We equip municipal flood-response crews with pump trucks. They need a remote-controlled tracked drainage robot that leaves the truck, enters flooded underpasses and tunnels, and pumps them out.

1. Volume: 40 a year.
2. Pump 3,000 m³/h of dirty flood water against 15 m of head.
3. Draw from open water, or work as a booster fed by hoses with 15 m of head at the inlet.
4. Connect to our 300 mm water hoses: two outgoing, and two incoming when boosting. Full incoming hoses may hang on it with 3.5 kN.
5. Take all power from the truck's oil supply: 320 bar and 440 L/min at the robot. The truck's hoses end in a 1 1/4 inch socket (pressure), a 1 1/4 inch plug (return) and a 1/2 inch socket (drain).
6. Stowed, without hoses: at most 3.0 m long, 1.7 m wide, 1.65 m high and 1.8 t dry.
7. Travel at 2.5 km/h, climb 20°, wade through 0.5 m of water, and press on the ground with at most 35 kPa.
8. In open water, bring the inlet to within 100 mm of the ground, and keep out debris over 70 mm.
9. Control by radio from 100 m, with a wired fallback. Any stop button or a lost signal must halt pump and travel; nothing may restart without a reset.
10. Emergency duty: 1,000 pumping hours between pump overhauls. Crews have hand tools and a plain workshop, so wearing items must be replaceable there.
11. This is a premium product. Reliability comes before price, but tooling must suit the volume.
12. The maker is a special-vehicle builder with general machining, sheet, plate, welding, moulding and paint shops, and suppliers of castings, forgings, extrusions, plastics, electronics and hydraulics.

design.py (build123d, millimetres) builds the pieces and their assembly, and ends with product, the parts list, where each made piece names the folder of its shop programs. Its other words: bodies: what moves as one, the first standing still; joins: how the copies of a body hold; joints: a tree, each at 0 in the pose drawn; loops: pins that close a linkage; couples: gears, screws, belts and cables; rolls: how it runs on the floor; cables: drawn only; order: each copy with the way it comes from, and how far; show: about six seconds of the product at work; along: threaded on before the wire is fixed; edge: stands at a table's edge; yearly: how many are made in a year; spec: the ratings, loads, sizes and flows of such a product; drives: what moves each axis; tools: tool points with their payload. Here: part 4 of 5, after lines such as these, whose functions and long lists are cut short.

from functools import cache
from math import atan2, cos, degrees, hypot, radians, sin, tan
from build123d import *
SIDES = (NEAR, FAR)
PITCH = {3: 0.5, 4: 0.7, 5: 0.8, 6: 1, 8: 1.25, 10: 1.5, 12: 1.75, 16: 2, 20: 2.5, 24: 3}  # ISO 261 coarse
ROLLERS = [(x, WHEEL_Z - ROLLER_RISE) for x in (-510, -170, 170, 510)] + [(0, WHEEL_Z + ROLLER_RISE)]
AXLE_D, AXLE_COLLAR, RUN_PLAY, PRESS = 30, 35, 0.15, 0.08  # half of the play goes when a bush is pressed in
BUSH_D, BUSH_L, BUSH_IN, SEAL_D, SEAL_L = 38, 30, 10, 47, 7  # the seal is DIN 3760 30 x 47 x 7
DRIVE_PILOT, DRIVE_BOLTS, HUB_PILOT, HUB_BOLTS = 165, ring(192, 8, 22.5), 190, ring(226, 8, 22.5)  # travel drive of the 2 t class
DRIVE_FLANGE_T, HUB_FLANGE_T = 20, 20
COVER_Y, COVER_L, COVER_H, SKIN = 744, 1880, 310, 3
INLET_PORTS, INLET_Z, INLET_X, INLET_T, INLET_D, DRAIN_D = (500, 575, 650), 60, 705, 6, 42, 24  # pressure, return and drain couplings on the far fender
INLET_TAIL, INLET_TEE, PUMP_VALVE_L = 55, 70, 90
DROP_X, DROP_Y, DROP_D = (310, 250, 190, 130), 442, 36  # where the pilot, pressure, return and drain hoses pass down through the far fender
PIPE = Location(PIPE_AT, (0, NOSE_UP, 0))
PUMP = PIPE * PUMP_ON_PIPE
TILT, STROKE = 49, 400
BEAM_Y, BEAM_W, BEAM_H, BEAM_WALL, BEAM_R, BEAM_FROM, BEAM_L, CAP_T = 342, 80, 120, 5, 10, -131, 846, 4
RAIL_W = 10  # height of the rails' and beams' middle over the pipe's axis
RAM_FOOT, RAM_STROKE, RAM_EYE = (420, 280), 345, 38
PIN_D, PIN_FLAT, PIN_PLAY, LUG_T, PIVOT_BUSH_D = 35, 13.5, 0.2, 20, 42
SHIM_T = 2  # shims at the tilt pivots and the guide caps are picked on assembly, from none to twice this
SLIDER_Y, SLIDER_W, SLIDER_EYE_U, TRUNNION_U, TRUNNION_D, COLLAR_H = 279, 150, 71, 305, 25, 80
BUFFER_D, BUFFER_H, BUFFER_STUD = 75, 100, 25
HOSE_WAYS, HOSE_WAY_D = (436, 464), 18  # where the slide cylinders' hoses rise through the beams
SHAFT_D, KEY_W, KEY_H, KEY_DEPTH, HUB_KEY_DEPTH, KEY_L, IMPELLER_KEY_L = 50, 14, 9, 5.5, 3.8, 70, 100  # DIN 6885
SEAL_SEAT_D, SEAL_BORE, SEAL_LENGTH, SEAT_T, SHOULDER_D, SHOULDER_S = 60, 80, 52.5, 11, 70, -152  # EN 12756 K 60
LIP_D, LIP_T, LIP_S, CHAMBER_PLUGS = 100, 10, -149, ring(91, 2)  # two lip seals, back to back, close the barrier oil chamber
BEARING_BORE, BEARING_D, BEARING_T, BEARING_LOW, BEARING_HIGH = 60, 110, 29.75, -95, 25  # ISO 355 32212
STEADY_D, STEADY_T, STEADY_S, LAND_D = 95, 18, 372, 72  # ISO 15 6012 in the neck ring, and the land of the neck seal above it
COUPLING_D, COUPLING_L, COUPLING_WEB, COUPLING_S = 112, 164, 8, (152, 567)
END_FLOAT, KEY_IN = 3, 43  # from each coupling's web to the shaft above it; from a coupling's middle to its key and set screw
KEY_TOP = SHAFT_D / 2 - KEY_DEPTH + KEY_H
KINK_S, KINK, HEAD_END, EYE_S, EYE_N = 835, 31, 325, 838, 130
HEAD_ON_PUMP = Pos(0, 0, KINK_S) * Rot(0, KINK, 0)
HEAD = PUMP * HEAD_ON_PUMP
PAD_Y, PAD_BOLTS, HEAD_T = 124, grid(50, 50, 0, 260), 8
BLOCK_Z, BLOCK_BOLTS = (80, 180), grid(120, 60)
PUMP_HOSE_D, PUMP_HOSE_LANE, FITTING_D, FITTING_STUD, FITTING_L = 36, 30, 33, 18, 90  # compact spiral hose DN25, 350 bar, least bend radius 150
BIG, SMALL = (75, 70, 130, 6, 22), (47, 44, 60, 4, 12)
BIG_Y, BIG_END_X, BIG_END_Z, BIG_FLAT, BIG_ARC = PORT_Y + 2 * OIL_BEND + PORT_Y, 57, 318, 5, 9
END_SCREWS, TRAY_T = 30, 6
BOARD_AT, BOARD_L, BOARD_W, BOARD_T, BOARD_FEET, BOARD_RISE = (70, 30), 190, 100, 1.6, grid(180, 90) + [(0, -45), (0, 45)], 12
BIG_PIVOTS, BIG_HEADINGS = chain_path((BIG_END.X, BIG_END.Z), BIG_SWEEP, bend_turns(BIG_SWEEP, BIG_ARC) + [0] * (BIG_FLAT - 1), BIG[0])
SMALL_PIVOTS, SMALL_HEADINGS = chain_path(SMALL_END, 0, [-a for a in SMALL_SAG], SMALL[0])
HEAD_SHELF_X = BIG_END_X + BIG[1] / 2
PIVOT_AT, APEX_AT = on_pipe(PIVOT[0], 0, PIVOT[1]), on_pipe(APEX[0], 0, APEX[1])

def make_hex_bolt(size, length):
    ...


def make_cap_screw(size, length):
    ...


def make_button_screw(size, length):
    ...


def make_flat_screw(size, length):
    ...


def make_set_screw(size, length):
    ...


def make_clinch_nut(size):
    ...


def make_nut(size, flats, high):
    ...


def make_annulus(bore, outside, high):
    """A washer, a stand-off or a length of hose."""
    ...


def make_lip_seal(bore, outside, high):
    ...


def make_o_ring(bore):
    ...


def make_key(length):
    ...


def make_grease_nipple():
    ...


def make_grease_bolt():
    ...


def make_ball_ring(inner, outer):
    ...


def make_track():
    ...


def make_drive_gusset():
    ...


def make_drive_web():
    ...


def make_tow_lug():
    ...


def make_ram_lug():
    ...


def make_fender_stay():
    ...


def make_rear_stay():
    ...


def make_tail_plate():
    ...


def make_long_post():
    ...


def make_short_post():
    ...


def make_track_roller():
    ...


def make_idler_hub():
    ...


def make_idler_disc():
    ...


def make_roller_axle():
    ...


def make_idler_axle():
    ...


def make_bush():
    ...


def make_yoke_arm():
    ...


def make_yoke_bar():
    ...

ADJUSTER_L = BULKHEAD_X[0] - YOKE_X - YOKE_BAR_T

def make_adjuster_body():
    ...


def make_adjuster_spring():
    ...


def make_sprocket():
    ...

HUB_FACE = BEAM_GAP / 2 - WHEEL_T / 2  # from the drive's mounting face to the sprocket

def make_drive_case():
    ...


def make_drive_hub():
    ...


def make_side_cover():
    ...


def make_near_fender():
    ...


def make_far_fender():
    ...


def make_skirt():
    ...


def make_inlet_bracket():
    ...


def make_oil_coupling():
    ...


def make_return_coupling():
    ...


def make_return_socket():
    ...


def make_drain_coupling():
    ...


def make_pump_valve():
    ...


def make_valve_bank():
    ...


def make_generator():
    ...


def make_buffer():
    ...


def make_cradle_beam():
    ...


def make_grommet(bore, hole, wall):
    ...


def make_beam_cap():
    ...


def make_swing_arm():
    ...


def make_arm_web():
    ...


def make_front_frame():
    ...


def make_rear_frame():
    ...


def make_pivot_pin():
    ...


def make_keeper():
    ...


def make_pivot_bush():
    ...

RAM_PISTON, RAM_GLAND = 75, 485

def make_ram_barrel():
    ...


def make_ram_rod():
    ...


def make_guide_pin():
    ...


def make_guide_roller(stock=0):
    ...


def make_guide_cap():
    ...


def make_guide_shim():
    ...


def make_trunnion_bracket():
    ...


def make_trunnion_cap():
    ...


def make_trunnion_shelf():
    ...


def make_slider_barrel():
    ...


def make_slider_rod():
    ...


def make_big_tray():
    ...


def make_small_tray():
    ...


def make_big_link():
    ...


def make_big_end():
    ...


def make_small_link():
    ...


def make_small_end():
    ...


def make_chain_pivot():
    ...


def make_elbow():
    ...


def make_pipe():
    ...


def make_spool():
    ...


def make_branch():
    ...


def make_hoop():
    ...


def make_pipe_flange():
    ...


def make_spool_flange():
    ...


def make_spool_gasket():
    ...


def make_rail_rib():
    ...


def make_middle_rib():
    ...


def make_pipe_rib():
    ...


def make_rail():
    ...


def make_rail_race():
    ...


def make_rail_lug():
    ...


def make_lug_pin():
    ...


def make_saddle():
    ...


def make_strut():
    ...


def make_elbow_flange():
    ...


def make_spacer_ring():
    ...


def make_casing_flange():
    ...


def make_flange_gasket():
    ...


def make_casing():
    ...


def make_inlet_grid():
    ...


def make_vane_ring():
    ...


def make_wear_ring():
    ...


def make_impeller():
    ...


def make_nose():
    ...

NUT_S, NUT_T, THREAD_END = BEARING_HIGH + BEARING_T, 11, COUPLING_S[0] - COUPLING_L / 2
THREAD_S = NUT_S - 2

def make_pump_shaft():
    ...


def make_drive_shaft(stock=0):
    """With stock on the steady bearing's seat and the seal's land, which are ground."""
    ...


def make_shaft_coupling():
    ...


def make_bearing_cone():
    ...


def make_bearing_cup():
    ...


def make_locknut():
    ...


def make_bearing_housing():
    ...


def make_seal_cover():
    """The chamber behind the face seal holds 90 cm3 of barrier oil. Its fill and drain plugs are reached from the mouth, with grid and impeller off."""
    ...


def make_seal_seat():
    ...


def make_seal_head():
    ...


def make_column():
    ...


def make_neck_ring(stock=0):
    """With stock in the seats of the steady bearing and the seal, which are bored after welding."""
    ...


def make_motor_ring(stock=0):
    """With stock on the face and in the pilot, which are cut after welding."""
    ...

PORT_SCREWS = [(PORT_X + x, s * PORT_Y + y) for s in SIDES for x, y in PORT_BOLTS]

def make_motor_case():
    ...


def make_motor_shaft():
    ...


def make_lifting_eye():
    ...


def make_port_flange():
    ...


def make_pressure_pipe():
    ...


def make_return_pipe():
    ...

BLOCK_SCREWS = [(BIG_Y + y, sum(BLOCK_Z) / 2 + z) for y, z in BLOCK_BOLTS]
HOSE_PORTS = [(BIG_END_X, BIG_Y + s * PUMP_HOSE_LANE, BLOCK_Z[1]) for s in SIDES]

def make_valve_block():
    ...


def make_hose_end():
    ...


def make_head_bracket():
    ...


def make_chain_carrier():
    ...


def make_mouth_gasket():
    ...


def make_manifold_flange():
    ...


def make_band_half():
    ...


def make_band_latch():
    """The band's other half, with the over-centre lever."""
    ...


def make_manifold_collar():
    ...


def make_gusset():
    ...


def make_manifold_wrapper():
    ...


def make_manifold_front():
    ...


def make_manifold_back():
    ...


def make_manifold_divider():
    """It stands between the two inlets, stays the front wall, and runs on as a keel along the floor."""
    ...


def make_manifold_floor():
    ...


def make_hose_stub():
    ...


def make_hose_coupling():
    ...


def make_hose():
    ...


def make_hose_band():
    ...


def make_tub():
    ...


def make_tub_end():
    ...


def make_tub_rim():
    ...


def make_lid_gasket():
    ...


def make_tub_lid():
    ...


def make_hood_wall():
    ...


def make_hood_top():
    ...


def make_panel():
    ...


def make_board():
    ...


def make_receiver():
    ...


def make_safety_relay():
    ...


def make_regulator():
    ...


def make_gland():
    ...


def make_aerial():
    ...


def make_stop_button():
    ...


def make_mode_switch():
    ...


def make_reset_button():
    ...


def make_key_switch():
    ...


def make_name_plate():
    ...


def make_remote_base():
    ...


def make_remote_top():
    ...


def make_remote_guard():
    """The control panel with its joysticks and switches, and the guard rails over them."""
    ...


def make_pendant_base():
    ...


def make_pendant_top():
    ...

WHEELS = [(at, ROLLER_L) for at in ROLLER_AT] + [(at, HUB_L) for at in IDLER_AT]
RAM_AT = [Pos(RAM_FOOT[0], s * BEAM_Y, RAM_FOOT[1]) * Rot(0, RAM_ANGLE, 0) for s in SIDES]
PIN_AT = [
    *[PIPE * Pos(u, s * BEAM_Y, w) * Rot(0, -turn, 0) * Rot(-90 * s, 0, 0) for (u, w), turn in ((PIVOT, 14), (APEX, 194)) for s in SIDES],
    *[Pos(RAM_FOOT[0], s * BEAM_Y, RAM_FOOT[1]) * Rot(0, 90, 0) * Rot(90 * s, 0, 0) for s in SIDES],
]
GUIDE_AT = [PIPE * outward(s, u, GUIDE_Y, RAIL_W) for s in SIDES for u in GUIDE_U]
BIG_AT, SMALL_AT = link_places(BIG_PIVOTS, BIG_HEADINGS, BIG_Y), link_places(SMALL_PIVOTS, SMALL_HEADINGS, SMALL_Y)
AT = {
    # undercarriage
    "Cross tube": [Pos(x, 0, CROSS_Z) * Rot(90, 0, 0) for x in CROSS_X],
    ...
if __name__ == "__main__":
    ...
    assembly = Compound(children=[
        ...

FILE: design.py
        *[at * make_ram_lug() for at in AT["Ram lug"]],  # Ram lug
        *[at * make_drive_gusset() for at in AT["Drive gusset"]],  # Drive gusset
        *[at * make_drive_web() for at in AT["Drive web"]],  # Drive web
        *[at * make_tow_lug() for at in AT["Tow lug"]],  # Tow lug
        *[at * make_fender_stay() for at in AT["Fender stay"]],  # Fender stay
        *[at * make_rear_stay() for at in AT["Rear stay"]],  # Rear stay
        *[at * make_long_post() for at in AT["Long post"]],  # Long post
        *[at * make_tail_plate() for at in AT["Tail plate"]],  # Tail plate
        *[at * make_short_post() for at in AT["Short post"]],  # Short post
        *[at * make_hex_bolt(10, 16) for at in AT["Tail bolt"]],  # Tail bolt
        *[at * make_track_roller() for at in AT["Track roller"]],  # Track roller
        *[at * make_roller_axle() for at in AT["Roller axle"]],  # Roller axle
        *[at * make_idler_hub() for at in AT["Idler hub"]],  # Idler hub
        *[at * make_idler_disc() for at in AT["Idler disc"]],  # Idler disc
        *[at * make_idler_axle() for at in AT["Idler axle"]],  # Idler axle
        *[at * make_bush() for at in AT["Bush"]],  # Bush
        *[at * make_lip_seal(AXLE_D, SEAL_D, SEAL_L) for at in AT["Wheel seal"]],  # Wheel seal
        *[at * make_annulus(13.5, 44, 4) for at in AT["Idler washer"]],  # Idler washer
        *[at * make_hex_bolt(12, 30) for at in AT["Roller bolt"]],  # Roller bolt
        *[at * make_hex_bolt(12, 25) for at in AT["Idler bolt"]],  # Idler bolt
        *[at * make_grease_bolt() for at in AT["Grease bolt"]],  # Grease bolt
        *[at * make_yoke_arm() for at in AT["Yoke arm"]],  # Yoke arm
        *[at * make_yoke_bar() for at in AT["Yoke bar"]],  # Yoke bar
        *[at * make_flat_screw(8, 25) for at in AT["Yoke screw"]],  # Yoke screw
        *[at * make_adjuster_body() for at in AT["Adjuster body"]],  # Adjuster body
        *[at * make_adjuster_spring() for at in AT["Adjuster spring"]],  # Adjuster spring
        *[at * make_hex_bolt(16, 45) for at in AT["Yoke bolt"]],  # Yoke bolt
        *[at * make_hex_bolt(16, 35) for at in AT["Adjuster bolt"]],  # Adjuster bolt
        *[at * make_drive_case() for at in AT["Drive case"]],  # Drive case
        *[at * make_drive_hub() for at in AT["Drive hub"]],  # Drive hub
        *[at * make_cap_screw(12, 30) for at in AT["Drive bolt"]],  # Drive bolt
        *[at * make_sprocket() for at in AT["Sprocket"]],  # Sprocket
        *[at * make_cap_screw(12, 40) for at in AT["Sprocket bolt"]],  # Sprocket bolt
        *[at * make_track() for at in AT["Track"]],  # Track
        *[at * make_side_cover() for at in AT["Side cover"]],  # Side cover
        *[at * make_button_screw(8, 16) for at in AT["Cover screw"]],  # Cover screw
        *[at * make_near_fender() for at in AT["Near fender"]],  # Near fender
        *[at * make_far_fender() for at in AT["Far fender"]],  # Far fender
        *[at * make_skirt() for at in AT["Skirt"]],  # Skirt
        *[at * make_clinch_nut(6) for at in AT["Fender nut"]],  # Fender nut
        *[at * make_grommet(28, DROP_D, SKIN) for at in AT["Fender grommet"]],  # Fender grommet
        *[at * make_button_screw(8, 20) for at in AT["Fender screw"]],  # Fender screw
        *[at * make_inlet_bracket() for at in AT["Inlet bracket"]],  # Inlet bracket
        *[at * make_hex_bolt(8, 25) for at in AT["Inlet bolt"]],  # Inlet bolt
        *[at * make_oil_coupling() for at in AT["Oil coupling"]],  # Oil coupling
        *[at * make_pump_valve() for at in AT["Pump valve"]],  # Pump valve
        *[at * make_return_coupling() for at in AT["Return coupling"]],  # Return coupling
        *[at * make_return_socket() for at in AT["Return socket"]],  # Return socket
        *[at * make_drain_coupling() for at in AT["Drain coupling"]],  # Drain coupling
        *[at * make_nut(INLET_D, 55, 12) for at in AT["Coupling nut"]],  # Coupling nut
        *[at * make_nut(DRAIN_D, 32, 8) for at in AT["Drain nut"]],  # Drain nut
        *[at * make_valve_bank() for at in AT["Valve bank"]],  # Valve bank
        *[at * make_generator() for at in AT["Generator"]],  # Generator
        *[at * make_cap_screw(8, 16) for at in AT["Deck bolt"]],  # Deck bolt
        *[at * make_buffer() for at in AT["Buffer"]],  # Buffer
        *[at * make_nut(12, 18, 14.4) for at in AT["Buffer nut"]],  # Buffer nut
        *[at * make_cradle_beam() for at in AT["Cradle beam"]],  # Cradle beam
        *[at * make_beam_cap() for at in AT["Beam cap"]],  # Beam cap
        *[at * make_grommet(12, HOSE_WAY_D, BEAM_WALL) for at in AT["Grommet"]],  # Grommet
        *[at * make_swing_arm() for at in AT["Swing arm"]],  # Swing arm
        *[at * make_arm_web() for at in AT["Arm web"]],  # Arm web
        *[at * make_front_frame() for at in AT["Front frame"]],  # Front frame
        *[at * make_rear_frame() for at in AT["Rear frame"]],  # Rear frame
        *[at * make_pivot_bush() for at in AT["Pivot bush"]],  # Pivot bush
        *[at * make_annulus(PIN_D, 45, SHIM_T) for at in AT["Pivot shim"]],  # Pivot shim
        *[at * make_pivot_pin() for at in AT["Pivot pin"]],  # Pivot pin
        *[at * make_grease_nipple() for at in AT["Grease nipple"]],  # Grease nipple
        *[at * make_keeper() for at in AT["Keeper"]],  # Keeper
        *[at * make_hex_bolt(8, 16) for at in AT["Keeper bolt"]],  # Keeper bolt
        *[at * make_ram_barrel() for at in AT["Ram barrel"]],  # Ram barrel
        *[at * make_ram_rod() for at in AT["Ram rod"]],  # Ram rod
        *[at * make_guide_pin() for at in AT["Guide pin"]],  # Guide pin
        *[at * make_guide_roller() for at in AT["Guide roller"]],  # Guide roller
        *[at * make_bush() for at in AT["Guide bush"]],  # Guide bush
        *[at * make_guide_shim() for at in AT["Guide shim"]],  # Guide shim
        *[at * make_guide_cap() for at in AT["Guide cap"]],  # Guide cap
        *[at * make_button_screw(8, 20) for at in AT["Guide screw"]],  # Guide screw
        *[at * make_trunnion_bracket() for at in AT["Trunnion bracket"]],  # Trunnion bracket
        *[at * make_trunnion_cap() for at in AT["Trunnion cap"]],  # Trunnion cap
        *[at * make_trunnion_shelf() for at in AT["Trunnion shelf"]],  # Trunnion shelf
        *[at * make_hex_bolt(16, 40) for at in AT["Shelf bolt"]],  # Shelf bolt
        *[at * make_slider_barrel() for at in AT["Slider barrel"]],  # Slider barrel
        *[at * make_slider_rod() for at in AT["Slider rod"]],  # Slider rod
        *[at * make_big_tray() for at in AT["Big tray"]],  # Big tray
        *[at * make_small_tray() for at in AT["Small tray"]],  # Small tray
        *[at * make_button_screw(8, 16) for at in AT["Tray screw"]],  # Tray screw
        *[at * make_big_end() for at in AT["Big chain end"]],  # Big chain end
        *[at * make_big_link() for at in AT["Big chain link"]],  # Big chain link
        *[at * make_chain_pivot() for at in AT["Chain pivot"]],  # Chain pivot
        *[at * make_small_end() for at in AT["Small chain end"]],  # Small chain end
        *[at * make_small_link() for at in AT["Small chain link"]],  # Small chain link
        *[at * make_button_screw(6, 12) for at in AT["Chain screw"]],  # Chain screw
        *[at * make_button_screw(6, 16) for at in AT["Long chain screw"]],  # Long chain screw
        *[at * make_elbow() for at in AT["Elbow"]],  # Elbow
        *[at * make_pipe() for at in AT["Pipe"]],  # Pipe
        *[at * make_hoop() for at in AT["Hoop"]],  # Hoop
        *[at * make_pipe_flange() for at in AT["Pipe flange"]],  # Pipe flange
        *[at * make_spool_gasket() for at in AT["Spool gasket"]],  # Spool gasket
        *[at * make_spool_flange() for at in AT["Spool flange"]],  # Spool flange
        *[at * make_cap_screw(8, 25) for at in AT["Spool screw"]],  # Spool screw
        *[at * make_spool() for at in AT["Spool"]],  # Spool
        *[at * make_branch() for at in AT["Branch"]],  # Branch
        *[at * make_rail_rib() for at in AT["Rail rib"]],  # Rail rib
        *[at * make_middle_rib() for at in AT["Middle rib"]],  # Middle rib
        *[at * make_pipe_rib() for at in AT["Pipe rib"]],  # Pipe rib
        *[at * make_rail() for at in AT["Rail"]],  # Rail
        *[at * make_rail_race() for at in AT["Rail race"]],  # Rail race
        *[at * make_flat_screw(8, 20) for at in AT["Race screw"]],  # Race screw
        *[at * make_rail_lug() for at in AT["Rail lug"]],  # Rail lug
        *[at * make_lug_pin() for at in AT["Lug pin"]],  # Lug pin
        *[at * make_annulus(8.4, 24, 2) for at in AT["Lug washer"]],  # Lug washer
        *[at * make_button_screw(8, 16) for at in AT["Lug screw"]],  # Lug screw
        *[at * make_saddle() for at in AT["Saddle"]],  # Saddle
        *[at * make_strut() for at in AT["Strut"]],  # Strut
        *[at * make_chain_carrier() for at in AT["Chain carrier"]],  # Chain carrier
        *[at * make_annulus(5.3, 10, 1) for at in AT["Carrier washer"]],  # Carrier washer
        *[at * make_button_screw(5, 12) for at in AT["Carrier screw"]],  # Carrier screw
        *[at * make_elbow_flange() for at in AT["Elbow flange"]],  # Elbow flange
        *[at * make_neck_ring() for at in AT["Neck ring"]],  # Neck ring
        *[at * make_motor_ring() for at in AT["Motor ring"]],  # Motor ring
        *[at * make_flange_gasket() for at in AT["Flange gasket"]],  # Flange gasket
        *[at * make_spacer_ring() for at in AT["Spacer ring"]],  # Spacer ring
        *[at * make_casing_flange() for at in AT["Casing flange"]],  # Casing flange
        *[at * make_casing() for at in AT["Casing"]],  # Casing
        *[at * make_hex_bolt(12, 45) for at in AT["Casing bolt"]],  # Casing bolt
        *[at * make_inlet_grid() for at in AT["Inlet grid"]],  # Inlet grid
        *[at * make_button_screw(8, 25) for at in AT["Grid screw"]],  # Grid screw
        *[at * make_vane_ring() for at in AT["Vane ring"]],  # Vane ring
        *[at * make_wear_ring() for at in AT["Wear ring"]],  # Wear ring
        *[at * make_set_screw(8, 12) for at in AT["Wear ring screw"]],  # Wear ring screw
        *[at * make_bearing_housing() for at in AT["Bearing housing"]],  # Bearing housing
        *[at * make_cap_screw(10, 30) for at in AT["Housing screw"]],  # Housing screw
        *[at * make_cap_screw(8, 12) for at in AT["Vent screw"]],  # Vent screw
        *[at * make_bearing_cup() for at in AT["Bearing cup"]],  # Bearing cup
        *[at * make_bearing_cone() for at in AT["Bearing cone"]],  # Bearing cone
        *[at * make_locknut() for at in AT["Locknut"]],  # Locknut
        *[at * make_seal_cover() for at in AT["Seal cover"]],  # Seal cover
        *[at * make_cap_screw(6, 35) for at in AT["Seal cover screw"]],  # Seal cover screw
        *[at * make_set_screw(6, 10) for at in AT["Chamber plug"]],  # Chamber plug
        *[at * make_o_ring(104) for at in AT["Cover O-ring"]],  # Cover O-ring
        *[at * make_o_ring(124) for at in AT["Column O-ring"]],  # Column O-ring
        *[at * make_lip_seal(SHOULDER_D, LIP_D, LIP_T) for at in AT["Oil seal"]],  # Oil seal
        *[at * make_lip_seal(LAND_D, LIP_D, LIP_T) for at in AT["Neck seal"]],  # Neck seal
        *[at * make_ball_ring(BEARING_BORE, 77.4) for at in AT["Steady inner ring"]],  # Steady inner ring
        *[at * make_ball_ring(77.5, STEADY_D) for at in AT["Steady outer ring"]],  # Steady outer ring
        *[at * make_seal_seat() for at in AT["Seal seat"]],  # Seal seat
        *[at * make_seal_head() for at in AT["Seal head"]],  # Seal head
        *[at * make_pump_shaft() for at in AT["Pump shaft"]],  # Pump shaft
        *[at * make_drive_shaft() for at in AT["Drive shaft"]],  # Drive shaft
        *[at * make_key(IMPELLER_KEY_L) for at in AT["Impeller key"]],  # Impeller key
        *[at * make_key(KEY_L) for at in AT["Key"]],  # Key
        *[at * make_shaft_coupling() for at in AT["Lower coupling"]],  # Lower coupling
        *[at * make_shaft_coupling() for at in AT["Shaft coupling"]],  # Shaft coupling
        *[at * make_set_screw(8, 20) for at in AT["Coupling screw"]],  # Coupling screw
        *[at * make_column() for at in AT["Column"]],  # Column
        *[at * make_impeller() for at in AT["Impeller"]],  # Impeller
        *[at * make_nose() for at in AT["Nose"]],  # Nose
        *[at * make_cap_screw(16, 50) for at in AT["Nose screw"]],  # Nose screw
        *[at * make_motor_case() for at in AT["Motor case"]],  # Motor case
        *[at * make_motor_shaft() for at in AT["Motor shaft"]],  # Motor shaft
        *[at * make_cap_screw(20, 55) for at in AT["Motor screw"]],  # Motor screw
        *[at * make_lifting_eye() for at in AT["Lifting eye"]],  # Lifting eye
        *[at * make_head_bracket() for at in AT["Head bracket"]],  # Head bracket
        *[at * make_valve_block() for at in AT["Valve block"]],  # Valve block
        *[at * make_hose_end() for at in AT["Hose end"]],  # Hose end
        *[at * make_hex_bolt(10, 25) for at in AT["Head bolt"]],  # Head bolt
        *[at * make_port_flange() for at in AT["Port flange"]],  # Port flange
        *[at * make_cap_screw(12, 50) for at in AT["Port screw"]],  # Port screw
        *[at * make_pressure_pipe() for at in AT["Pressure pipe"]],  # Pressure pipe
        *[at * make_return_pipe() for at in AT["Return pipe"]],  # Return pipe
        *[at * make_mouth_gasket() for at in AT["Mouth gasket"]],  # Mouth gasket
        *[at * make_manifold_flange() for at in AT["Manifold flange"]],  # Manifold flange
        *[at * make_band_half() for at in AT["Band half"]],  # Band half
        *[at * make_band_latch() for at in AT["Band latch"]],  # Band latch
        *[at * make_manifold_collar() for at in AT["Manifold collar"]],  # Manifold collar
        *[at * make_gusset() for at in AT["Gusset"]],  # Gusset
        *[at * make_manifold_wrapper() for at in AT["Manifold wrapper"]],  # Manifold wrapper
        *[at * make_manifold_front() for at in AT["Manifold front"]],  # Manifold front
        *[at * make_manifold_back() for at in AT["Manifold back"]],  # Manifold back
        *[at * make_manifold_divider() for at in AT["Manifold divider"]],  # Manifold divider
        *[at * make_manifold_floor() for at in AT["Manifold floor"]],  # Manifold floor
        *[at * make_hose_stub() for at in AT["Hose stub"]],  # Hose stub
        *[at * make_hose_coupling() for at in AT["Hose coupling"]],  # Hose coupling
        *[at * make_hose() for at in AT["Hose"]],  # Hose
        *[at * make_hose_band() for at in AT["Hose band"]],  # Hose band
        *[at * make_tub() for at in AT["Tub"]],  # Tub
        *[at * make_tub_end() for at in AT["Tub end"]],  # Tub end
        *[at * make_tub_rim() for at in AT["Tub rim"]],  # Tub rim
        *[at * make_lid_gasket() for at in AT["Lid gasket"]],  # Lid gasket
        *[at * make_tub_lid() for at in AT["Tub lid"]],  # Tub lid
        *[at * make_button_screw(5, 10) for at in AT["Lid screw"]],  # Lid screw
        *[at * make_panel() for at in AT["Panel"]],  # Panel
        *[at * make_clinch_nut(6) for at in AT["Tub nut"]],  # Tub nut
        *[at * make_clinch_nut(5) for at in AT["Panel nut"]],  # Panel nut
        *[at * make_button_screw(6, 12) for at in AT["Tub screw"]],  # Tub screw
        *[at * make_annulus(3, 4.2, BOARD_RISE) for at in AT["Board post"]],  # Board post
        *[at * make_board() for at in AT["Driver board"]],  # Driver board
        *[at * make_button_screw(3, 8) for at in AT["Board screw"]],  # Board screw
        *[at * make_receiver() for at in AT["Receiver"]],  # Receiver
        *[at * make_regulator() for at in AT["Regulator"]],  # Regulator
        *[at * make_safety_relay() for at in AT["Safety relay"]],  # Safety relay
        *[at * make_cap_screw(5, 10) for at in AT["Panel screw"]],  # Panel screw
        *[at * make_gland() for at in AT["Gland"]],  # Gland
        *[at * make_nut(20, 24, 6) for at in AT["Gland nut"]],  # Gland nut
        *[at * make_hood_wall() for at in AT["Hood wall"]],  # Hood wall
        *[at * make_hood_top() for at in AT["Hood top"]],  # Hood top
        *[at * make_button_screw(6, 10) for at in AT["Hood screw"]],  # Hood screw
        *[at * make_aerial() for at in AT["Aerial"]],  # Aerial
        *[at * make_nut(10, 16, 8.4) for at in AT["Aerial nut"]],  # Aerial nut
        *[at * make_stop_button() for at in AT["Stop button"]],  # Stop button
        *[at * make_mode_switch() for at in AT["Mode switch"]],  # Mode switch
        *[at * make_reset_button() for at in AT["Reset button"]],  # Reset button
        *[at * make_key_switch() for at in AT["Key switch"]],  # Key switch
        *[at * make_nut(22, 28, 6) for at in AT["Stop nut"]],  # Stop nut
        *[at * make_name_plate() for at in AT["Name plate"]],  # Name plate
        *[at * make_clinch_nut(4) for at in AT["Name nut"]],  # Name nut
        *[at * make_button_screw(4, 6) for at in AT["Name screw"]],  # Name screw
        *[at * make_remote_base() for at in AT["Transmitter base"]],  # Transmitter base
        *[at * make_remote_top() for at in AT["Transmitter top"]],  # Transmitter top
        *[at * make_remote_guard() for at in AT["Transmitter guard"]],  # Transmitter guard
        *[at * make_pendant_base() for at in AT["Pendant base"]],  # Pendant base
        *[at * make_pendant_top() for at in AT["Pendant top"]],  # Pendant top
    ])


# ---------------------------------------------------------------- the product


def copies(name, *numbers):
    """Names of a piece's copies: all, or those with the numbers given."""
    return [f"{name}-{k}" for k in numbers or range(1, len(AT[name]) + 1)]


def every(*names):
    return [copy for name in names for copy in copies(name)]


def share(name, k, parts=2):
    """The k-th of so many equal shares of a piece's copies; 0 is the near side's."""
    each = len(AT[name]) // parts
    return copies(name)[k * each : (k + 1) * each]


def place(copy):
    name, _, number = copy.rpartition("-")
    return AT[name][int(number) - 1]


def xyz(vector):
    return [round(v, 5) for v in vector]


def point(at, *local):
    return xyz((at * Pos(*local)).position)


def way(at, *local):
    return xyz(Vector(*point(at, *(local or (0, 0, 1)))) - at.position)


def put(what, side, travel):
    return {"put": what if isinstance(what, list) else [what], "from": list(side), "travel": travel}


def led(what, *moves):
    return {"put": what if isinstance(what, list) else [what], "path": [xyz(Vector(*side) * far) for side, far in moves]}


def driven(names, travel=60, sense=1):
    """Steps for copies that come in along their own axes; those that come the same way share a step."""
    steps = {}
    for copy in names:
        steps.setdefault(tuple(round(sense * v, 4) + 0.0 for v in way(place(copy))), []).append(copy)
    return [put(some, side, travel) for side, some in steps.items()]


def singly(names, travel):
    """A step for each of the screws that stand round something."""
    return [put(copy, way(place(copy)), travel) for copy in names]


def group(name, *steps):
    return {"group": name, "steps": list(steps)}


def first(*names):
    return {"put": list(names)}


def joined(how, ones, others):
    ones, others = ([x] if isinstance(x, str) else x for x in (ones, others))
    return [[a, b, how] for a in ones for b in others]


def paired(how, ones, others):
    return [[a, b, how] for a, b in zip(ones, others, strict=True)]


def made(material, finish, **more):
    return {"material": material, "finish": finish, **more}


def bought(name, finish, grams=None, material="steel", **more):
    return {"bought": name, "finish": finish, "material": material, **({"grams": grams} if grams else {}), **more}


def standard(name):
    return {"bought": name, "finish": "stainless steel"}


def clinched(name):
    """A self-clinching fastener of the hardened type that is sold for stainless sheet."""
    return {**standard(name), "material": "hardened stainless steel"}


def thread(size, start, end, male=False, pitch=None):
    return {"male": male, "d": size, "pitch": pitch or PITCH[size], "from": xyz(start), "to": xyz(end)}


def head_thread(size, mouth, inward_way, depth):
    return thread(size, point(HEAD_ON_PUMP, *mouth), point(HEAD_ON_PUMP, *(Vector(*mouth) + Vector(*inward_way) * depth)))


def end_threads(size, bar):
    return [thread(6, (size[0] / 2, s * size[1] / 2, z * END_SCREWS / 2), (size[0] / 2, s * (size[1] / 2 - bar), z * END_SCREWS / 2)) for s in SIDES for z in SIDES]


S355, S235, INOX, INOX316, INOX420, BRONZE = "structural steel S355", "mild steel S235", "stainless steel 304", "stainless steel 316", "stainless steel 420", "phosphor bronze"
BLACK, YELLOW, BRIGHT, MOTOR_BLUE = "#1d1d20 paint", "#e2ac00 paint", "stainless steel", "#1f2230 paint"
TRAVEL_DRIVE = "hydraulic travel drive 4700 Nm at 220 bar: two-speed piston motor, planetary gearbox 45:1, spring-applied brake, counterbalance valve"
ADJUSTER = "track adjuster: grease cylinder with caged recoil spring"
RAM = f"hydraulic cylinder 63/35 x {RAM_STROKE}, 160 bar, bushed eyes, load-holding valve"
SLIDER = f"hydraulic cylinder 50/28 x {STROKE}, 160 bar, head trunnions, lock valve"
MOTOR = "bent-axis hydraulic piston motor 250 cm3, 350 bar, flange ISO 3019-2 224 B4"
TAPER_BEARING, FACE_SEAL = "tapered roller bearing 32212", "mechanical seal EN 12756 K 60, silicon carbide on tungsten carbide"
BAND_CLAMP = "V-band clamp 640 with over-centre lever"
BIG_CHAIN, SMALL_CHAIN = "drag chain 55 x 100, pitch 75", "drag chain 35 x 40, pitch 47"
STEADY_BEARING = "deep groove ball bearing 6012-2RS"  # it stands above the oil, and runs in its own grease
STATION = "ten proportional PWM outputs with ramps, start only with all controls at zero, two stop contacts"
TRANSMITTER, WIRED_PENDANT = "radio remote transmitter with joysticks and stop button, 100 m", f"wired control pendant 24 V with hard-wired stop button: {STATION}"

PIECES = {
    **dict.fromkeys(("Cross tube", "Inner plate", "Outer plate", "Beam top", "Bulkhead", "Deck", "Pivot lug", "Ram lug", "Drive gusset", "Drive web", "Tow lug", "Fender stay", "Rear stay", "Long post", "Tail plate", "Short post", "Idler hub", "Idler disc", "Yoke arm", "Yoke bar"), made(S355, BLACK)),
    "Track roller": made("steel C45", BLACK),
    **dict.fromkeys(("Roller axle", "Idler axle", "Pivot pin"), made("alloy steel 42CrMo4", "zinc steel")),
    **dict.fromkeys(("Bush", "Pivot bush", "Guide cap", "Wear ring"), made(BRONZE, "bronze")),
    "Sprocket": made("wear steel 450 HB", BLACK),
    **dict.fromkeys(("Side cover", "Near fender", "Far fender", "Skirt", "Inlet bracket", "Keeper", "Guide shim", "Lug pin"), made(INOX, BRIGHT)),
    "Guide roller": made(INOX420, BRIGHT),
    "Guide pin": made(INOX, YELLOW),
    **dict.fromkeys(("Cradle beam", "Beam cap", "Swing arm", "Front frame", "Rear frame", "Trunnion bracket", "Trunnion cap", "Trunnion shelf"), made(S355, YELLOW)),
    "Small tray": made(S235, YELLOW),
    "Big tray": made(S235, "#c4c6c8 paint"),
    **dict.fromkeys(("Elbow", "Pipe", "Spool", "Branch", "Hoop", "Pipe flange", "Spool flange", "Rail rib", "Middle rib", "Pipe rib", "Rail", "Rail race", "Rail lug", "Saddle", "Strut", "Chain carrier", "Elbow flange", "Neck ring", "Motor ring", "Spacer ring", "Casing flange", "Casing", "Inlet grid", "Vane ring"), made(INOX, BRIGHT)),
    **dict.fromkeys(("Bearing housing", "Seal cover", "Column", "Nose", "Head bracket", "Pressure pipe", "Return pipe"), made(INOX, BRIGHT)),
    "Impeller": made(INOX316, BRIGHT),
    **dict.fromkeys(("Pump shaft", "Drive shaft"), made(INOX420, BRIGHT)),  # bar that is sold quenched and tempered, yield 600
    **dict.fromkeys(("Flange gasket", "Spool gasket", "Mouth gasket", "Lid gasket"), made("rubber EPDM", "black rubber")),
    **dict.fromkeys(("Manifold flange", "Manifold collar", "Gusset", "Manifold wrapper", "Manifold front", "Manifold back", "Manifold divider", "Manifold floor", "Hose stub", "Tub", "Tub end", "Tub rim", "Tub lid", "Panel", "Hood wall", "Hood top", "Name plate"), made(INOX, BRIGHT)),
    "Arm web": made(S355, YELLOW),
    "Driver board": made("FR4", "green plastic"),
}
PIECES = {name: {"folder": name.lower().replace(" ", "_"), **piece} for name, piece in PIECES.items()}
PIECES["Pump shaft"]["threads"] = [thread(BEARING_BORE, (0, 0, THREAD_END), (0, 0, THREAD_S), True, 2)]

# Screws go in with medium thread locker, which also seals the oil plugs and the vent screw; those of the drives, sprockets, motor and ports are class 10.9.
PIECES |= {name: standard(size) for name, size in {
    "Tail bolt": "ISO4017 M10x16", "Roller bolt": "ISO4017 M12x30", "Idler bolt": "ISO4017 M12x25", "Yoke screw": "ISO10642 M8x25", "Yoke bolt": "ISO4017 M16x45", "Adjuster bolt": "ISO4017 M16x35",
    "Drive bolt": "ISO4762 M12x30", "Sprocket bolt": "ISO4762 M12x40", "Cover screw": "ISO7380 M8x16", "Fender screw": "ISO7380 M8x20", "Inlet bolt": "ISO4017 M8x25",
    "Deck bolt": "ISO4762 M8x16", "Keeper bolt": "ISO4017 M8x16", "Guide screw": "ISO7380 M8x20", "Shelf bolt": "ISO4017 M16x40", "Chain screw": "ISO7380 M6x12",
    "Lug screw": "ISO7380 M8x16", "Casing bolt": "ISO4017 M12x45", "Spool screw": "ISO4762 M8x25", "Tray screw": "ISO7380 M8x16", "Carrier screw": "ISO7380 M5x12",
    "Housing screw": "ISO4762 M10x30", "Wear ring screw": "ISO4026 M8x12", "Coupling screw": "ISO4026 M8x20", "Vent screw": "ISO4762 M8x12", "Seal cover screw": "ISO4762 M6x35",
    "Nose screw": "ISO4762 M16x50", "Motor screw": "ISO4762 M20x55", "Head bolt": "ISO4017 M10x25", "Port screw": "ISO4762 M12x50", "Tub screw": "ISO7380 M6x12",
    "Board screw": "ISO7380 M3x8", "Panel screw": "ISO4762 M5x10", "Hood screw": "ISO7380 M6x10", "Name screw": "ISO7380 M4x6",
    "Race screw": "ISO10642 M8x20", "Grid screw": "ISO7380 M8x25", "Chamber plug": "ISO4026 M6x10", "Lid screw": "ISO7380 M5x10", "Long chain screw": "ISO7380 M6x16",
}.items()}
for name in ("Drive bolt", "Sprocket bolt", "Motor screw", "Port screw"):
    PIECES[name]["finish"] = "zinc steel"
PIECES |= {
    "Track": bought("rubber track 250 x 72 x 60 with steel cords and cores", "black rubber", 72000, "rubber"),
    "Drive case": bought(TRAVEL_DRIVE, BLACK, 21000, threads=[thread(12, (x, y, 0), (x, y, DRIVE_FLANGE_T)) for x, y in DRIVE_BOLTS]),
    "Drive hub": bought(TRAVEL_DRIVE, BLACK, 17000, threads=[thread(12, (x, y, HUB_FACE), (x, y, HUB_FACE - HUB_FLANGE_T)) for x, y in HUB_BOLTS]),
    "Adjuster body": bought(ADJUSTER, BLACK, 2100, threads=[thread(16, (0, 0, 0), (0, 0, 30))]),
    "Adjuster spring": bought(ADJUSTER, BLACK, 6500, threads=[thread(16, (0, 0, ADJUSTER_L), (0, 0, ADJUSTER_L - 30))]),
    "Wheel seal": bought("lip seal with dust lip DIN 3760 AS 30 x 47 x 7", "black rubber", 12, "rubber NBR"),  # its lip points outward, so that fresh grease drives the silt out
    "Grease bolt": bought("drilled hexagon bolt M12 x 30 with grease nipple DIN 71412", "zinc steel", 42, threads=[thread(12, (0, 0, 0), (0, 0, -30), True)]),
    "Grease nipple": bought("grease nipple DIN 71412 A M6", BRIGHT, 3, "stainless steel", threads=[thread(6, (0, 0, 0), (0, 0, -5.5), True)]),
    "Pivot shim": bought("shim ring DIN 988 35 x 45 x 2", BRIGHT, material="stainless steel"),
    "Guide bush": bought("self-lubricating bush 30 x 38 x 30, bronze with graphite plugs", "bronze", material="bronze"),
    "Idler washer": bought("washer DIN 440 13.5 x 44 x 4", BRIGHT),
    "Lug washer": bought("washer DIN 9021 8.4 x 24 x 2", BRIGHT, material="stainless steel"),
    "Carrier washer": standard("ISO7089 M5"),
    **{name: clinched(f"CLINCH M{size}") for name, size in (("Fender nut", 6), ("Tub nut", 6), ("Panel nut", 5), ("Name nut", 4))},
    "Oil coupling": bought("hydraulic bulkhead quick coupling 1 1/4 inch, plug, 350 bar", "zinc steel", 1400, threads=[thread(INLET_D, (0, 0, z0), (0, 0, z1), True, 2) for z0, z1 in ((0, 26), (-INLET_TAIL, -INLET_TAIL - 20))]),
    "Pump valve": bought("pilot-operated proportional flow valve 400 L/min, 350 bar, normally shut, pressure-compensated, with a tee port before it", "#30343c paint", 5500, threads=[thread(INLET_D, (0, 0, -INLET_TAIL), (0, 0, -INLET_TAIL - 22), pitch=2)]),
    "Return coupling": bought("hydraulic bulkhead tee 1 1/4 inch", "zinc steel", 1900, threads=[thread(INLET_D, (0, 0, 0), (0, 0, 44), True, 2)]),
    "Return socket": bought("hydraulic quick coupling 1 1/4 inch, socket", "zinc steel", 1100, threads=[thread(INLET_D, (0, 0, 24), (0, 0, 44), pitch=2)]),
    "Drain coupling": bought("hydraulic bulkhead quick coupling 1/2 inch, plug, with relief valve 2 bar", "zinc steel", 500, threads=[thread(DRAIN_D, (0, 0, 0), (0, 0, 22), True, 1.5)]),
    "Drain nut": bought("bulkhead nut M24 x 1.5", "zinc steel", threads=[thread(DRAIN_D, (0, 0, 0), (0, 0, 8), pitch=1.5)]),
    "Coupling nut": bought("bulkhead nut M42 x 2", "zinc steel", threads=[thread(INLET_D, (0, 0, 0), (0, 0, 12), pitch=2)]),
    "Valve bank": bought("closed-centre proportional valve bank 120 L/min, 350 bar, with drain gallery: two sections limited to 220 bar, two to 160 bar, and two pilot valves, ten coils 24 V 0.8 A, IP68", "#30343c paint", 19000),
    "Generator": bought("hydraulic generator 28 V 15 A, IP68", "#30343c paint", 8500),
    "Buffer": bought("rubber buffer 75 x 100 M12", "black rubber", 520, "rubber", threads=[thread(12, (0, 0, 0), (0, 0, -BUFFER_STUD), True)]),
    "Buffer nut": standard("ISO7040 M12"),
    "Grommet": bought("rubber grommet 12 x 18 x 5", "black rubber", 2, "rubber NBR"),
    "Fender grommet": bought("rubber grommet 28 x 36 x 3", "black rubber", 6, "rubber NBR"),
    "Ram barrel": bought(RAM, YELLOW, 9500),
    "Ram rod": bought(RAM, "chrome", 5200),
    "Slider barrel": bought(SLIDER, YELLOW, 8500),
    "Slider rod": bought(SLIDER, "chrome", 3700),
    "Big chain end": bought(BIG_CHAIN, "black plastic", material="PA6-GF30", threads=end_threads(BIG, 10)),
    "Big chain link": bought(BIG_CHAIN, "black plastic", material="PA6-GF30"),
    "Chain pivot": bought(BIG_CHAIN, "#e8c53a plastic", material="acetal (POM)"),
    "Small chain end": bought(SMALL_CHAIN, "black plastic", material="PA6-GF30", threads=end_threads(SMALL, 8)),
    "Small chain link": bought(SMALL_CHAIN, "black plastic", material="PA6-GF30"),
    "Bearing cup": bought(TAPER_BEARING, "steel", 400),
    "Bearing cone": bought(TAPER_BEARING, "steel", 760),
    "Locknut": bought("self-locking shaft nut KM12 M60 x 2", "steel", 170, threads=[thread(BEARING_BORE, (0, 0, 0), (0, 0, NUT_T), pitch=2)]),
    "Cover O-ring": {"bought": "ORING 104x3.5", "material": "rubber NBR"},
    "Column O-ring": {"bought": "ORING 124x3.5", "material": "rubber NBR"},
    "Oil seal": bought("lip seal DIN 3760 70 x 100 x 10", "black rubber", 55, "rubber NBR"),
    "Neck seal": bought("lip seal DIN 3760 72 x 100 x 10", "black rubber", 50, "rubber NBR"),
    "Steady inner ring": bought(STEADY_BEARING, "steel", 190),
    "Steady outer ring": bought(STEADY_BEARING, "steel", 230),
    "Seal seat": bought(FACE_SEAL, "steel", 200, "stainless steel"),
    "Seal head": bought(FACE_SEAL, "steel", 300, "stainless steel"),
    **{name: bought(f"parallel key DIN 6885 A {KEY_W} x {KEY_H} x {length}", "steel", material=INOX420) for name, length in (("Key", KEY_L), ("Impeller key", IMPELLER_KEY_L))},
    **{name: bought(f"curved-tooth gear coupling 1600 Nm, {kind}, bores 50 with keyways", "blackened steel", 7500, threads=[thread(8, (COUPLING_D / 2, 0, -KEY_IN), (KEY_TOP, 0, -KEY_IN))])
       for name, kind in (("Lower coupling", "flex-rigid"), ("Shaft coupling", "double engagement"))},
    "Motor case": bought(MOTOR, MOTOR_BLUE, 69500, "cast iron", threads=[
        thread(24, (-EYE_N, 0, EYE_S), (40 - EYE_N, 0, EYE_S)),
        *[head_thread(10, (x, PAD_Y, z), (0, -1, 0), 22) for x, z in PAD_BOLTS],
        *[head_thread(12, (x, y, HEAD_END), (0, 0, -1), 26) for x, y in PORT_SCREWS]]),
    "Motor shaft": bought(MOTOR, "steel", 3500),
    "Lifting eye": bought("eye bolt DIN 580 M24", "#55534e paint", 870, threads=[thread(24, (0, 0, 0), (0, 0, -36), True)]),
    "Valve block": bought("valve block SAE 1 1/4 inch, 400 L/min, with anti-cavitation check", MOTOR_BLUE, 12000, threads=[
        *[thread(FITTING_D, (x, y, z), (x, y, z - FITTING_STUD - 2), pitch=2) for x, y, z in HOSE_PORTS],
        *[thread(12, (x, BIG_Y + y, BLOCK_Z[1]), (x, BIG_Y + y, BLOCK_Z[1] - 26)) for x, y in PORT_SCREWS],
        *[thread(10, (HEAD_SHELF_X, y, z), (HEAD_SHELF_X - 22, y, z)) for y, z in BLOCK_SCREWS]]),
    "Hose end": bought("crimped hose end DN25 with swivel nut and stud M33 x 2, 350 bar", "zinc steel", 750, threads=[thread(FITTING_D, (0, 0, 0), (0, 0, -FITTING_STUD), True, 2)]),
    "Port flange": bought("socket weld flange SAE J518 1 1/4 inch code 62, with O-ring", BRIGHT, 950, INOX316),
    "Band half": bought(BAND_CLAMP, BRIGHT, 1700, INOX),
    "Band latch": bought(BAND_CLAMP, BRIGHT, 2400, INOX),
    "Hose coupling": bought("ring hose coupling DN300, weld end and hose tail, with seal", BRIGHT, 12000, INOX),
    "Hose": bought("lay-flat water hose DN300", "#a8323a rubber", 2400, "rubber", prop=True),
    "Hose band": bought("three-part hose clamp DN300", "aluminium", 2400, "aluminium", prop=True),
    "Board post": clinched(f"STANDOFF M3x{BOARD_RISE}"),
    "Receiver": bought(f"radio remote receiver 24 V 5 W, its outputs fed separately: {STATION}", "dark grey plastic", 700, "PC"),
    "Safety relay": bought("safety relay 24 V 2 W, two channels with cross-short detection, monitored manual reset, guided contacts 8 A", "yellow plastic", 200, "PA6"),
    "Regulator": bought("voltage regulator 18-36 V to 24 V 10 A", "aluminium", 450, "aluminium"),
    "Gland": bought("cable gland M20 x 1.5, IP68", "black plastic", 15, "PA6", threads=[thread(20, (0, 0, 0), (0, 0, -12), True, 1.5)]),
    "Gland nut": bought("gland nut M20 x 1.5", "black plastic", 3, "PA6", threads=[thread(20, (0, 0, 0), (0, 0, 6), pitch=1.5)]),
    "Aerial": bought("whip aerial 433 MHz, stud M10", "black rubber", 40, "brass", threads=[thread(10, (0, 0, 0), (0, 0, -14), True)]),
    "Aerial nut": standard("ISO4032 M10"),
    **{name: bought(f"{what}, 22 mm, 24 V, IP67", finish, 60, "PA6", threads=[thread(22, (0, 0, 0), (0, 0, -14), True, 1.5)]) for name, what, finish in (
        ("Stop button", "latching emergency stop button with two break contacts", "red plastic"),
        ("Mode switch", "selector switch, three poles, break before make", "black plastic"),
        ("Key switch", "key switch, two changeover poles, break before make, key withdrawn only when off", "black plastic"),
        ("Reset button", "push button with one make contact", "blue plastic"))},
    "Stop nut": bought("ring nut M22 x 1.5", "black plastic", 4, "PA6", threads=[thread(22, (0, 0, 0), (0, 0, 6), pitch=1.5)]),
    "Transmitter base": bought(TRANSMITTER, "#1c2433 plastic", 800, "PA6"),
    "Transmitter top": bought(TRANSMITTER, "#c8482a plastic", 500, "PA6"),
    "Transmitter guard": bought(TRANSMITTER, "black plastic", 400, "PA6"),
    "Pendant base": bought(WIRED_PENDANT, "#e8820c plastic", 900, "PA6"),
    "Pendant top": bought(WIRED_PENDANT, "#2a2a2c plastic", 700, "PA6"),
}

SIDE_NAMES = ("near", "far")
FRONT, REAR, ABOVE, BELOW = (-1, 0, 0), (1, 0, 0), (0, 0, 1), (0, 0, -1)
OUT, IN = ((0, -1, 0), (0, 1, 0)), ((0, 1, 0), (0, -1, 0))
AHEAD, ASTERN, OVER, UNDER = (way(PIPE, *v) for v in (FRONT, REAR, ABOVE, BELOW))
UPSHAFT, DOWNSHAFT, KEY_SIDE, HEAD_REAR = way(PUMP), way(PUMP, *BELOW), way(PUMP, *REAR), way(HEAD)
WHEEL_NAMES = [f"{side} roller {k + 1}" for side in SIDE_NAMES for k in range(len(ROLLERS))] + [f"{side} idler" for side in SIDE_NAMES]
WHEEL_SHELLS, WHEEL_AXLES = every("Track roller", "Idler hub"), every("Roller axle", "Idler axle")
WHEEL_BUSHES = [copies("Bush", 2 * k + 1, 2 * k + 2) for k in range(len(WHEELS))]
WHEEL_SEALS = [copies("Wheel seal", 2 * k + 1, 2 * k + 2) for k in range(len(WHEELS))]
GUIDE_BUSHES = copies("Guide bush")
BIG_LINKS = ["Big chain end-1", *copies("Big chain link"), "Big chain end-2"]
SMALL_LINKS = ["Small chain end-1", *copies("Small chain link"), "Small chain end-2"]
BIG_PINS = [[]] + [copies("Chain pivot", 2 * k + 1, 2 * k + 2) for k in range(len(BIG_LINKS) - 1)]

# The links at each end of a chain stay straight through the whole stroke, and go with what they are screwed to.
BIG_BODIES = ["cradle"] * 2 + [f"big link {k}" for k in range(2, len(BIG_LINKS) - 1)] + ["pipe"]
SMALL_BODIES = ["cradle"] + [f"small link {k}" for k in range(1, len(SMALL_LINKS) - 1)] + ["pipe"]

BODIES = {
    "chassis": every("Cross tube"),
    **{name: [shell, *bushes, *seals] for name, shell, bushes, seals in zip(WHEEL_NAMES, WHEEL_SHELLS, WHEEL_BUSHES, WHEEL_SEALS)},
    **{f"{side} sprocket": [c for name in ("Drive hub", "Sprocket", "Sprocket bolt") for c in share(name, k)] for k, side in enumerate(SIDE_NAMES)},
    "cradle": every("Cradle beam", "Beam cap", "Grommet", "Swing arm", "Arm web", "Front frame", "Rear frame", "Guide pin", "Guide shim", "Guide cap", "Guide screw", "Trunnion bracket", "Trunnion cap", "Trunnion shelf", "Shelf bolt", "Slider barrel", "Big tray", "Small tray", "Tray screw")
    + copies("Pivot pin")[:4] + copies("Grease nipple")[:4] + copies("Keeper")[:4] + copies("Keeper bolt")[:8] + copies("Chain screw")[:4],
    **{f"{side} ram {part}": share(f"Ram {part}", k) for k, side in enumerate(SIDE_NAMES) for part in ("barrel", "rod")},
    **{f"guide roller {k + 1}": [roller, bush] for k, (roller, bush) in enumerate(zip(copies("Guide roller"), GUIDE_BUSHES))},
    "pipe": every("Elbow", "Pipe", "Hoop", "Pipe flange", "Spool gasket", "Spool flange", "Spool screw", "Spool", "Branch", "Carrier washer", "Carrier screw", "Rail rib", "Middle rib", "Pipe rib", "Rail", "Rail race", "Race screw", "Rail lug", "Lug pin", "Lug washer", "Lug screw", "Slider rod", "Saddle", "Strut", "Chain carrier", "Elbow flange", "Neck ring", "Motor ring")
    + every("Flange gasket", "Spacer ring", "Casing flange", "Casing", "Casing bolt", "Inlet grid", "Grid screw", "Vane ring", "Wear ring", "Wear ring screw", "Bearing housing", "Housing screw", "Vent screw", "Bearing cup", "Seal cover", "Seal cover screw", "Chamber plug")
    + every("Cover O-ring", "Column O-ring", "Oil seal", "Neck seal", "Steady outer ring", "Seal seat", "Column", "Motor case", "Motor screw", "Lifting eye", "Head bracket", "Valve block", "Hose end", "Head bolt", "Port flange", "Port screw", "Pressure pipe", "Return pipe")
    + every("Mouth gasket", "Manifold flange", "Band half", "Band latch", "Manifold collar", "Gusset", "Manifold wrapper", "Manifold front", "Manifold back", "Manifold divider", "Manifold floor", "Hose stub", "Hose coupling", "Hose", "Hose band", "Long chain screw") + copies("Chain screw")[4:],
    "rotor": every("Pump shaft", "Drive shaft", "Motor shaft", "Impeller key", "Key", "Lower coupling", "Shaft coupling", "Coupling screw", "Steady inner ring", "Bearing cone", "Locknut", "Seal head", "Impeller", "Nose", "Nose screw"),
}
for k, side in enumerate(SIDE_NAMES):
    BODIES[f"{side} idler"] += share("Idler disc", k)
for body, members in [*zip(BIG_BODIES, [[link, *pins] for link, pins in zip(BIG_LINKS, BIG_PINS)]), *zip(SMALL_BODIES, [[link] for link in SMALL_LINKS])]:
    BODIES.setdefault(body, []).extend(members)


def hinge(name, on, moves, at, axis=(0, -1, 0), **more):
    return {"name": name, "type": "hinge", "on": on, "moves": moves, "at": xyz(at), "axis": list(axis), **more}


def chain_joints(bodies, places, headings, sense, most):
    """Hinges from a chain's fixed end on, and the pin that closes it at the moving end."""
    steps = [k for k in range(1, len(bodies)) if bodies[k] != bodies[k - 1]]
    bent = {k: abs(headings[k] - headings[k - 1]) for k in steps}
    hinges = [hinge(bodies[k], bodies[k - 1], bodies[k], places[k].position, (0, -sense, 0), range=[round(-bent[k] - 12, 1), round(most - bent[k], 1)]) for k in steps[:-1]]
    return hinges, {"between": [bodies[steps[-1] - 1], "pipe"], "at": xyz(places[steps[-1]].position), "axis": [0, 1, 0]}


BIG_HINGES, BIG_LOOP = chain_joints(BIG_BODIES, BIG_AT, BIG_HEADINGS, 1, 28)
SMALL_HINGES, SMALL_LOOP = chain_joints(SMALL_BODIES, SMALL_AT, SMALL_HEADINGS, -1, 40)

JOINTS = [
    *[hinge(f"{side} drive", "chassis", f"{side} sprocket", at.position) for side, at in zip(SIDE_NAMES, AT["Sprocket"])],
    hinge("tilt", "chassis", "cradle", PIVOT_AT, range=[0, TILT]),
    {"name": "slide", "type": "slide", "on": "cradle", "moves": "pipe", "at": point(PIPE, TRUNNION_U, 0, RAIL_W), "axis": AHEAD, "range": [0, STROKE]},
    hinge("impeller", "pipe", "rotor", PUMP.position, DOWNSHAFT),
    *[hinge(name, "chassis", name, at.position) for name, (at, _) in zip(WHEEL_NAMES, WHEELS)],
    *[hinge(f"{side} ram foot", "chassis", f"{side} ram barrel", at.position, (0, 1, 0), range=[-1, 20]) for side, at in zip(SIDE_NAMES, RAM_AT)],
    *[{"name": f"{side} ram", "type": "slide", "on": f"{side} ram barrel", "moves": f"{side} ram rod", "at": point(at, 0, 0, RAM_GLAND), "axis": way(at), "range": [0, RAM_STROKE]} for side, at in zip(SIDE_NAMES, RAM_AT)],
    *[hinge(f"guide roller {k + 1}", "cradle", f"guide roller {k + 1}", at.position) for k, at in enumerate(GUIDE_AT)],
    *BIG_HINGES,
    *SMALL_HINGES,
]

JOINS = [
    # chassis, MAG welded
    *[join for k in (0, 1) for join in (
        *joined("weld", share("Inner plate", k), share("Beam top", k) + share("Bulkhead", k) + copies("Cross tube") + share("Fender stay", k) + share("Rear stay", k) + share("Drive gusset", k) + share("Tow lug", k)),
        *joined("weld", share("Drive web", k), share("Drive gusset", k) + ["Cross tube-2"]),
        *joined("weld", share("Rear stay", k), share("Drive gusset", k)[1]),
        *joined("weld", share("Outer plate", k), share("Beam top", k) + share("Bulkhead", k) + share("Long post", k)),
        *joined("weld", share("Tail plate", k), share("Short post", k)),
    )],
    *joined("weld", "Deck-1", copies("Cross tube")),
    *joined("weld", "Cross tube-1", copies("Pivot lug")),
    *joined("weld", "Cross tube-2", copies("Ram lug")),
    *paired("weld", copies("Idler hub"), copies("Idler disc")),
    *[join for shell, bushes, seals in zip(WHEEL_SHELLS, WHEEL_BUSHES, WHEEL_SEALS) for join in joined("press", shell, bushes + seals)],
    *paired("press", copies("Guide roller"), GUIDE_BUSHES),
    *[join for k in (0, 1) for join in joined("press", share("Pivot lug", k), share("Pivot bush", k))],
    # cradle, MAG welded
    *[join for k in (0, 1) for join in (
        *joined("weld", share("Cradle beam", k), share("Beam cap", k) + share("Swing arm", k) + share("Guide pin", k) + share("Trunnion bracket", k) + ["Rear frame-1"]),
        *joined("weld", share("Arm web", k), share("Swing arm", k)),
        *joined("weld", "Front frame-1", share("Swing arm", k)[0]),
        *joined("weld", share("Trunnion bracket", k), share("Trunnion cap", k)),
    )],
    ["Big tray-1", "Cradle beam-2", "weld"],
    # stainless pieces, TIG welded
    *joined("weld", "Near fender-1", share("Skirt", 0)),
    *joined("weld", "Far fender-1", share("Skirt", 1)),
    *joined("weld", "Elbow-1", every("Pipe", "Elbow flange", "Neck ring", "Motor ring", "Rail rib", "Middle rib", "Strut")),
    *joined("weld", "Pipe-1", every("Hoop", "Pipe flange", "Pipe rib", "Saddle")),
    *joined("weld", "Spool-1", every("Spool flange", "Branch")),
    *joined("weld", "Saddle-1", copies("Strut")),
    *[join for k in (0, 1) for join in joined("weld", share("Rail", k), every("Hoop", "Pipe flange") + share("Rail rib", k) + share("Middle rib", k) + share("Pipe rib", k) + share("Rail lug", k))],
    ["Casing-1", "Casing flange-1", "weld"],
    *joined("weld", "Pressure pipe-1", copies("Port flange", 1, 4)),
    *joined("weld", "Return pipe-1", copies("Port flange", 2, 3)),
    *joined("weld", "Manifold collar-1", every("Manifold flange", "Manifold back", "Manifold floor", "Gusset")),
    *joined("weld", every("Manifold wrapper", "Manifold floor"), every("Manifold front", "Manifold back")),
    ["Manifold wrapper-1", "Manifold floor-1", "weld"],
    *joined("weld", "Manifold divider-1", every("Manifold floor", "Manifold back", "Manifold wrapper", "Manifold front")),
    ["Mouth gasket-1", "Manifold flange-1", "glue"],
    *joined("weld", "Manifold front-1", copies("Hose stub")),
    *paired("weld", copies("Hose stub") + ["Branch-1"] * 2, copies("Hose coupling")),
    ["Hood wall-1", "Hood top-1", "weld"],
    *joined("weld", "Tub-1", every("Panel", "Tub end", "Tub rim")),
    *joined("weld", "Tub rim-1", copies("Tub end")),
    # pump
    ["Wear ring-1", "Vane ring-1", "press"],
    *joined("press", "Bearing housing-1", copies("Bearing cup")),
    *joined("press", "Pump shaft-1", every("Seal head") + ["Bearing cone-1"]),
    *joined("press", "Seal cover-1", every("Oil seal", "Seal seat")),
    ["Neck ring-1", "Neck seal-1", "press"],
    ["Neck ring-1", "Steady outer ring-1", "glue"],
    ["Drive shaft-1", "Steady inner ring-1", "press"],
    *joined("clamp", every("Band half", "Band latch"), every("Casing", "Manifold flange")),
    *paired("press", every("Seal cover", "Bearing housing", "Neck ring"), every("Cover O-ring", "Column O-ring")),  # O-rings are stretched into their grooves
    *joined("press", "Near fender-1", copies("Fender nut")),
    *joined("press", "Tub-1", copies("Tub nut")),
    *joined("press", "Panel-1", every("Board post", "Panel nut")),
    *joined("press", "Hood wall-1", copies("Name nut")),
    ["Transmitter base-1", "Hood top-1", "rests"],
    ["Pendant base-1", "Near fender-1", "rests"],
]


def wheel_steps(k, *before):
    """Bush, axle, second bush and both seals go into a roller or an idler."""
    (one, two), axis = WHEEL_BUSHES[k], way(WHEELS[k][0])
    return [first(WHEEL_SHELLS[k]), *before, *driven([two]), put(WHEEL_AXLES[k], axis, 220), *driven([one], 80), *driven(WHEEL_SEALS[k], 60, -1)]


def track_beam_steps(k):
    side = SIDE_NAMES[k]
    return [
        group(f"{side} beam", first(*share("Inner plate", k)), put(share("Bulkhead", k), OUT[k], 50), put(share("Beam top", k), OUT[k], 200), put(share("Outer plate", k), OUT[k], 50), put(share("Long post", k), OUT[k], 50), put(share("Fender stay", k), IN[k], 350),
              put(share("Drive gusset", k) + share("Tow lug", k), IN[k], 50), put(share("Rear stay", k), IN[k], 350)),
        put(f"@{side} beam", OUT[k], 300),
        put(share("Drive web", k), IN[k], 50),
    ]


def running_gear_steps(k):
    side, idler, rollers = SIDE_NAMES[k], 2 * len(ROLLERS) + k, range(k * len(ROLLERS), (k + 1) * len(ROLLERS))
    return [
        group(f"{side} adjuster", first(*share("Adjuster body", k), *share("Adjuster spring", k)), put(share("Yoke bar", k), FRONT, 40), *driven(share("Yoke bolt", k))),
        group(f"{side} idler", *wheel_steps(idler, put(share("Idler disc", k), OUT[k], 120)), put(f"@{side} adjuster", REAR, 60), *driven(share("Yoke arm", k)), *driven(share("Yoke screw", k))),
        put(f"@{side} idler", FRONT, 700),
        *driven(share("Adjuster bolt", k), 45),
        *driven(share("Idler washer", k)),
        *driven(share("Idler bolt", k) + copies("Grease bolt", idler + 1)),
        *[group(WHEEL_NAMES[n], *wheel_steps(n)) for n in rollers],
        *[put(f"@{WHEEL_NAMES[n]}", BELOW, 120) for n in rollers[:-1]],
        led(f"@{WHEEL_NAMES[rollers[-1]]}", (ABOVE, 45), (REAR, 160), (ABOVE, 150)),
        *driven(share("Roller bolt", k), 120),
        *driven(copies("Grease bolt", *[n + 1 for n in rollers]), 35),
        put(share("Drive case", k) + share("Drive hub", k), OUT[k], 320),
        *driven(share("Drive bolt", k), 160),
        put(share("Sprocket", k), OUT[k], 150),
        *driven(share("Sprocket bolt", k), 100),
        {"put": share("Track", k), "in_place": "wound"},  # the endless track is levered on with the idler drawn back
        group(f"{side} tail", first(*share("Tail plate", k)), put(share("Short post", k), OUT[k], 50)),
        put(f"@{side} tail", OUT[k], 60),
        *driven(share("Tail bolt", k)),
    ]


def pin_steps(*numbers):
    return [
        *[led(f"Pivot pin-{n}", (way(PIN_AT[n - 1]), 78), (ABOVE if n > 4 else BELOW, 1)) for n in numbers],
        *[put(f"Keeper-{n}", way(PIN_AT[n - 1], *REAR), 8) for n in numbers],
        *driven([c for n in numbers for c in copies("Keeper bolt", 2 * n - 1, 2 * n)], 25),
        *driven(copies("Grease nipple", *numbers), 10),
    ]


def chain_steps(links):
    return [{"put": links[k::2], "in_place": "threaded"} for k in (0, 1)]  # the chain comes snapped together, and is laid in whole


MANIFOLD_STEPS = [
    first("Manifold floor-1"),
    put("Manifold divider-1", OVER, 50),
    put("Manifold back-1", OVER, 450),
    put("Manifold collar-1", UPSHAFT, 100),
    put("Manifold flange-1", UPSHAFT, 50),
    *[put(gusset, way(place(gusset), *REAR), 40) for gusset in copies("Gusset")],
    put("Manifold wrapper-1", AHEAD, 160),
    put("Manifold front-1", AHEAD, 50),
    *driven(copies("Hose stub")),
    *driven(copies("Hose coupling", 1, 2)),
]

PIPE_STEPS = [
    first("Elbow-1"),
    put("Neck ring-1", UPSHAFT, 300),
    put("Elbow flange-1", DOWNSHAFT, 50),
    put("Motor ring-1", UPSHAFT, 50),
    group("pipe and hoops", first("Pipe-1"), put("Hoop-1", AHEAD, 220), put("Pipe flange-1", ASTERN, 50), put("Saddle-1", OVER, 50)),
    put("@pipe and hoops", ASTERN, 200),
    *[step for k in (0, 1) for step in (put(share("Strut", k), OUT[k], 250), put(share("Rail rib", k) + share("Middle rib", k) + share("Pipe rib", k), OUT[k], 60), put(share("Rail", k), OUT[k], 60), put(share("Rail race", k), OUT[k], 60))],
    *[led(share("Race screw", 2 * k, 4), (UNDER, 30), (OUT[k], 120)) for k in (0, 1)],  # the elbow's flange stands under the front ones
    *driven(share("Race screw", 1, 4) + share("Race screw", 3, 4), 30),
    put(copies("Rail lug"), OVER, 60),
    put("Vent screw-1", UPSHAFT, 320),
    {"put": ["Column O-ring-2"], "in_place": "opened"},  # O-rings are stretched over their spigots, not opened
    group("seal cover", first("Seal cover-1"), *[put(seal, UPSHAFT, 40) for seal in copies("Oil seal")], put("Seal seat-1", DOWNSHAFT, 30), {"put": ["Cover O-ring-1"], "in_place": "opened"}),
    group("shaft", first("Pump shaft-1"), put("Bearing cone-1", UPSHAFT, 300)),
    group("bearing unit", first("Bearing housing-1"), put("Bearing cup-1", DOWNSHAFT, 60), put("Bearing cup-2", UPSHAFT, 60), put("@shaft", DOWNSHAFT, 320), put("Bearing cone-2", UPSHAFT, 140), put("Locknut-1", UPSHAFT, 110),
          put("@seal cover", DOWNSHAFT, 210), *driven(copies("Seal cover screw")), put("Seal head-1", DOWNSHAFT, 160), *driven(copies("Chamber plug"), 20), put(["Impeller key-1", "Key-1"], KEY_SIDE, 20), {"put": ["Column O-ring-1"], "in_place": "opened"}),
    group("cartridge", first("Vane ring-1"), put("Wear ring-1", DOWNSHAFT, 110), *driven(copies("Wear ring screw"), 20), put("@bearing unit", UPSHAFT, 270), *driven(copies("Housing screw"), 140), put("Impeller-1", DOWNSHAFT, 140), *driven(copies("Nose")), *driven(copies("Nose screw")),
          put("Lower coupling-1", UPSHAFT, 100), put("Coupling screw-1", KEY_SIDE, 35), put("Column-1", UPSHAFT, 220)),
    put("Flange gasket-1", DOWNSHAFT, 30),
    put("@cartridge", DOWNSHAFT, 650),
    put("Spacer ring-1", DOWNSHAFT, 160),
    put("Flange gasket-2", DOWNSHAFT, 160),
    group("casing", first("Casing-1"), put("Casing flange-1", UPSHAFT, 30)),
    put("@casing", DOWNSHAFT, 160),
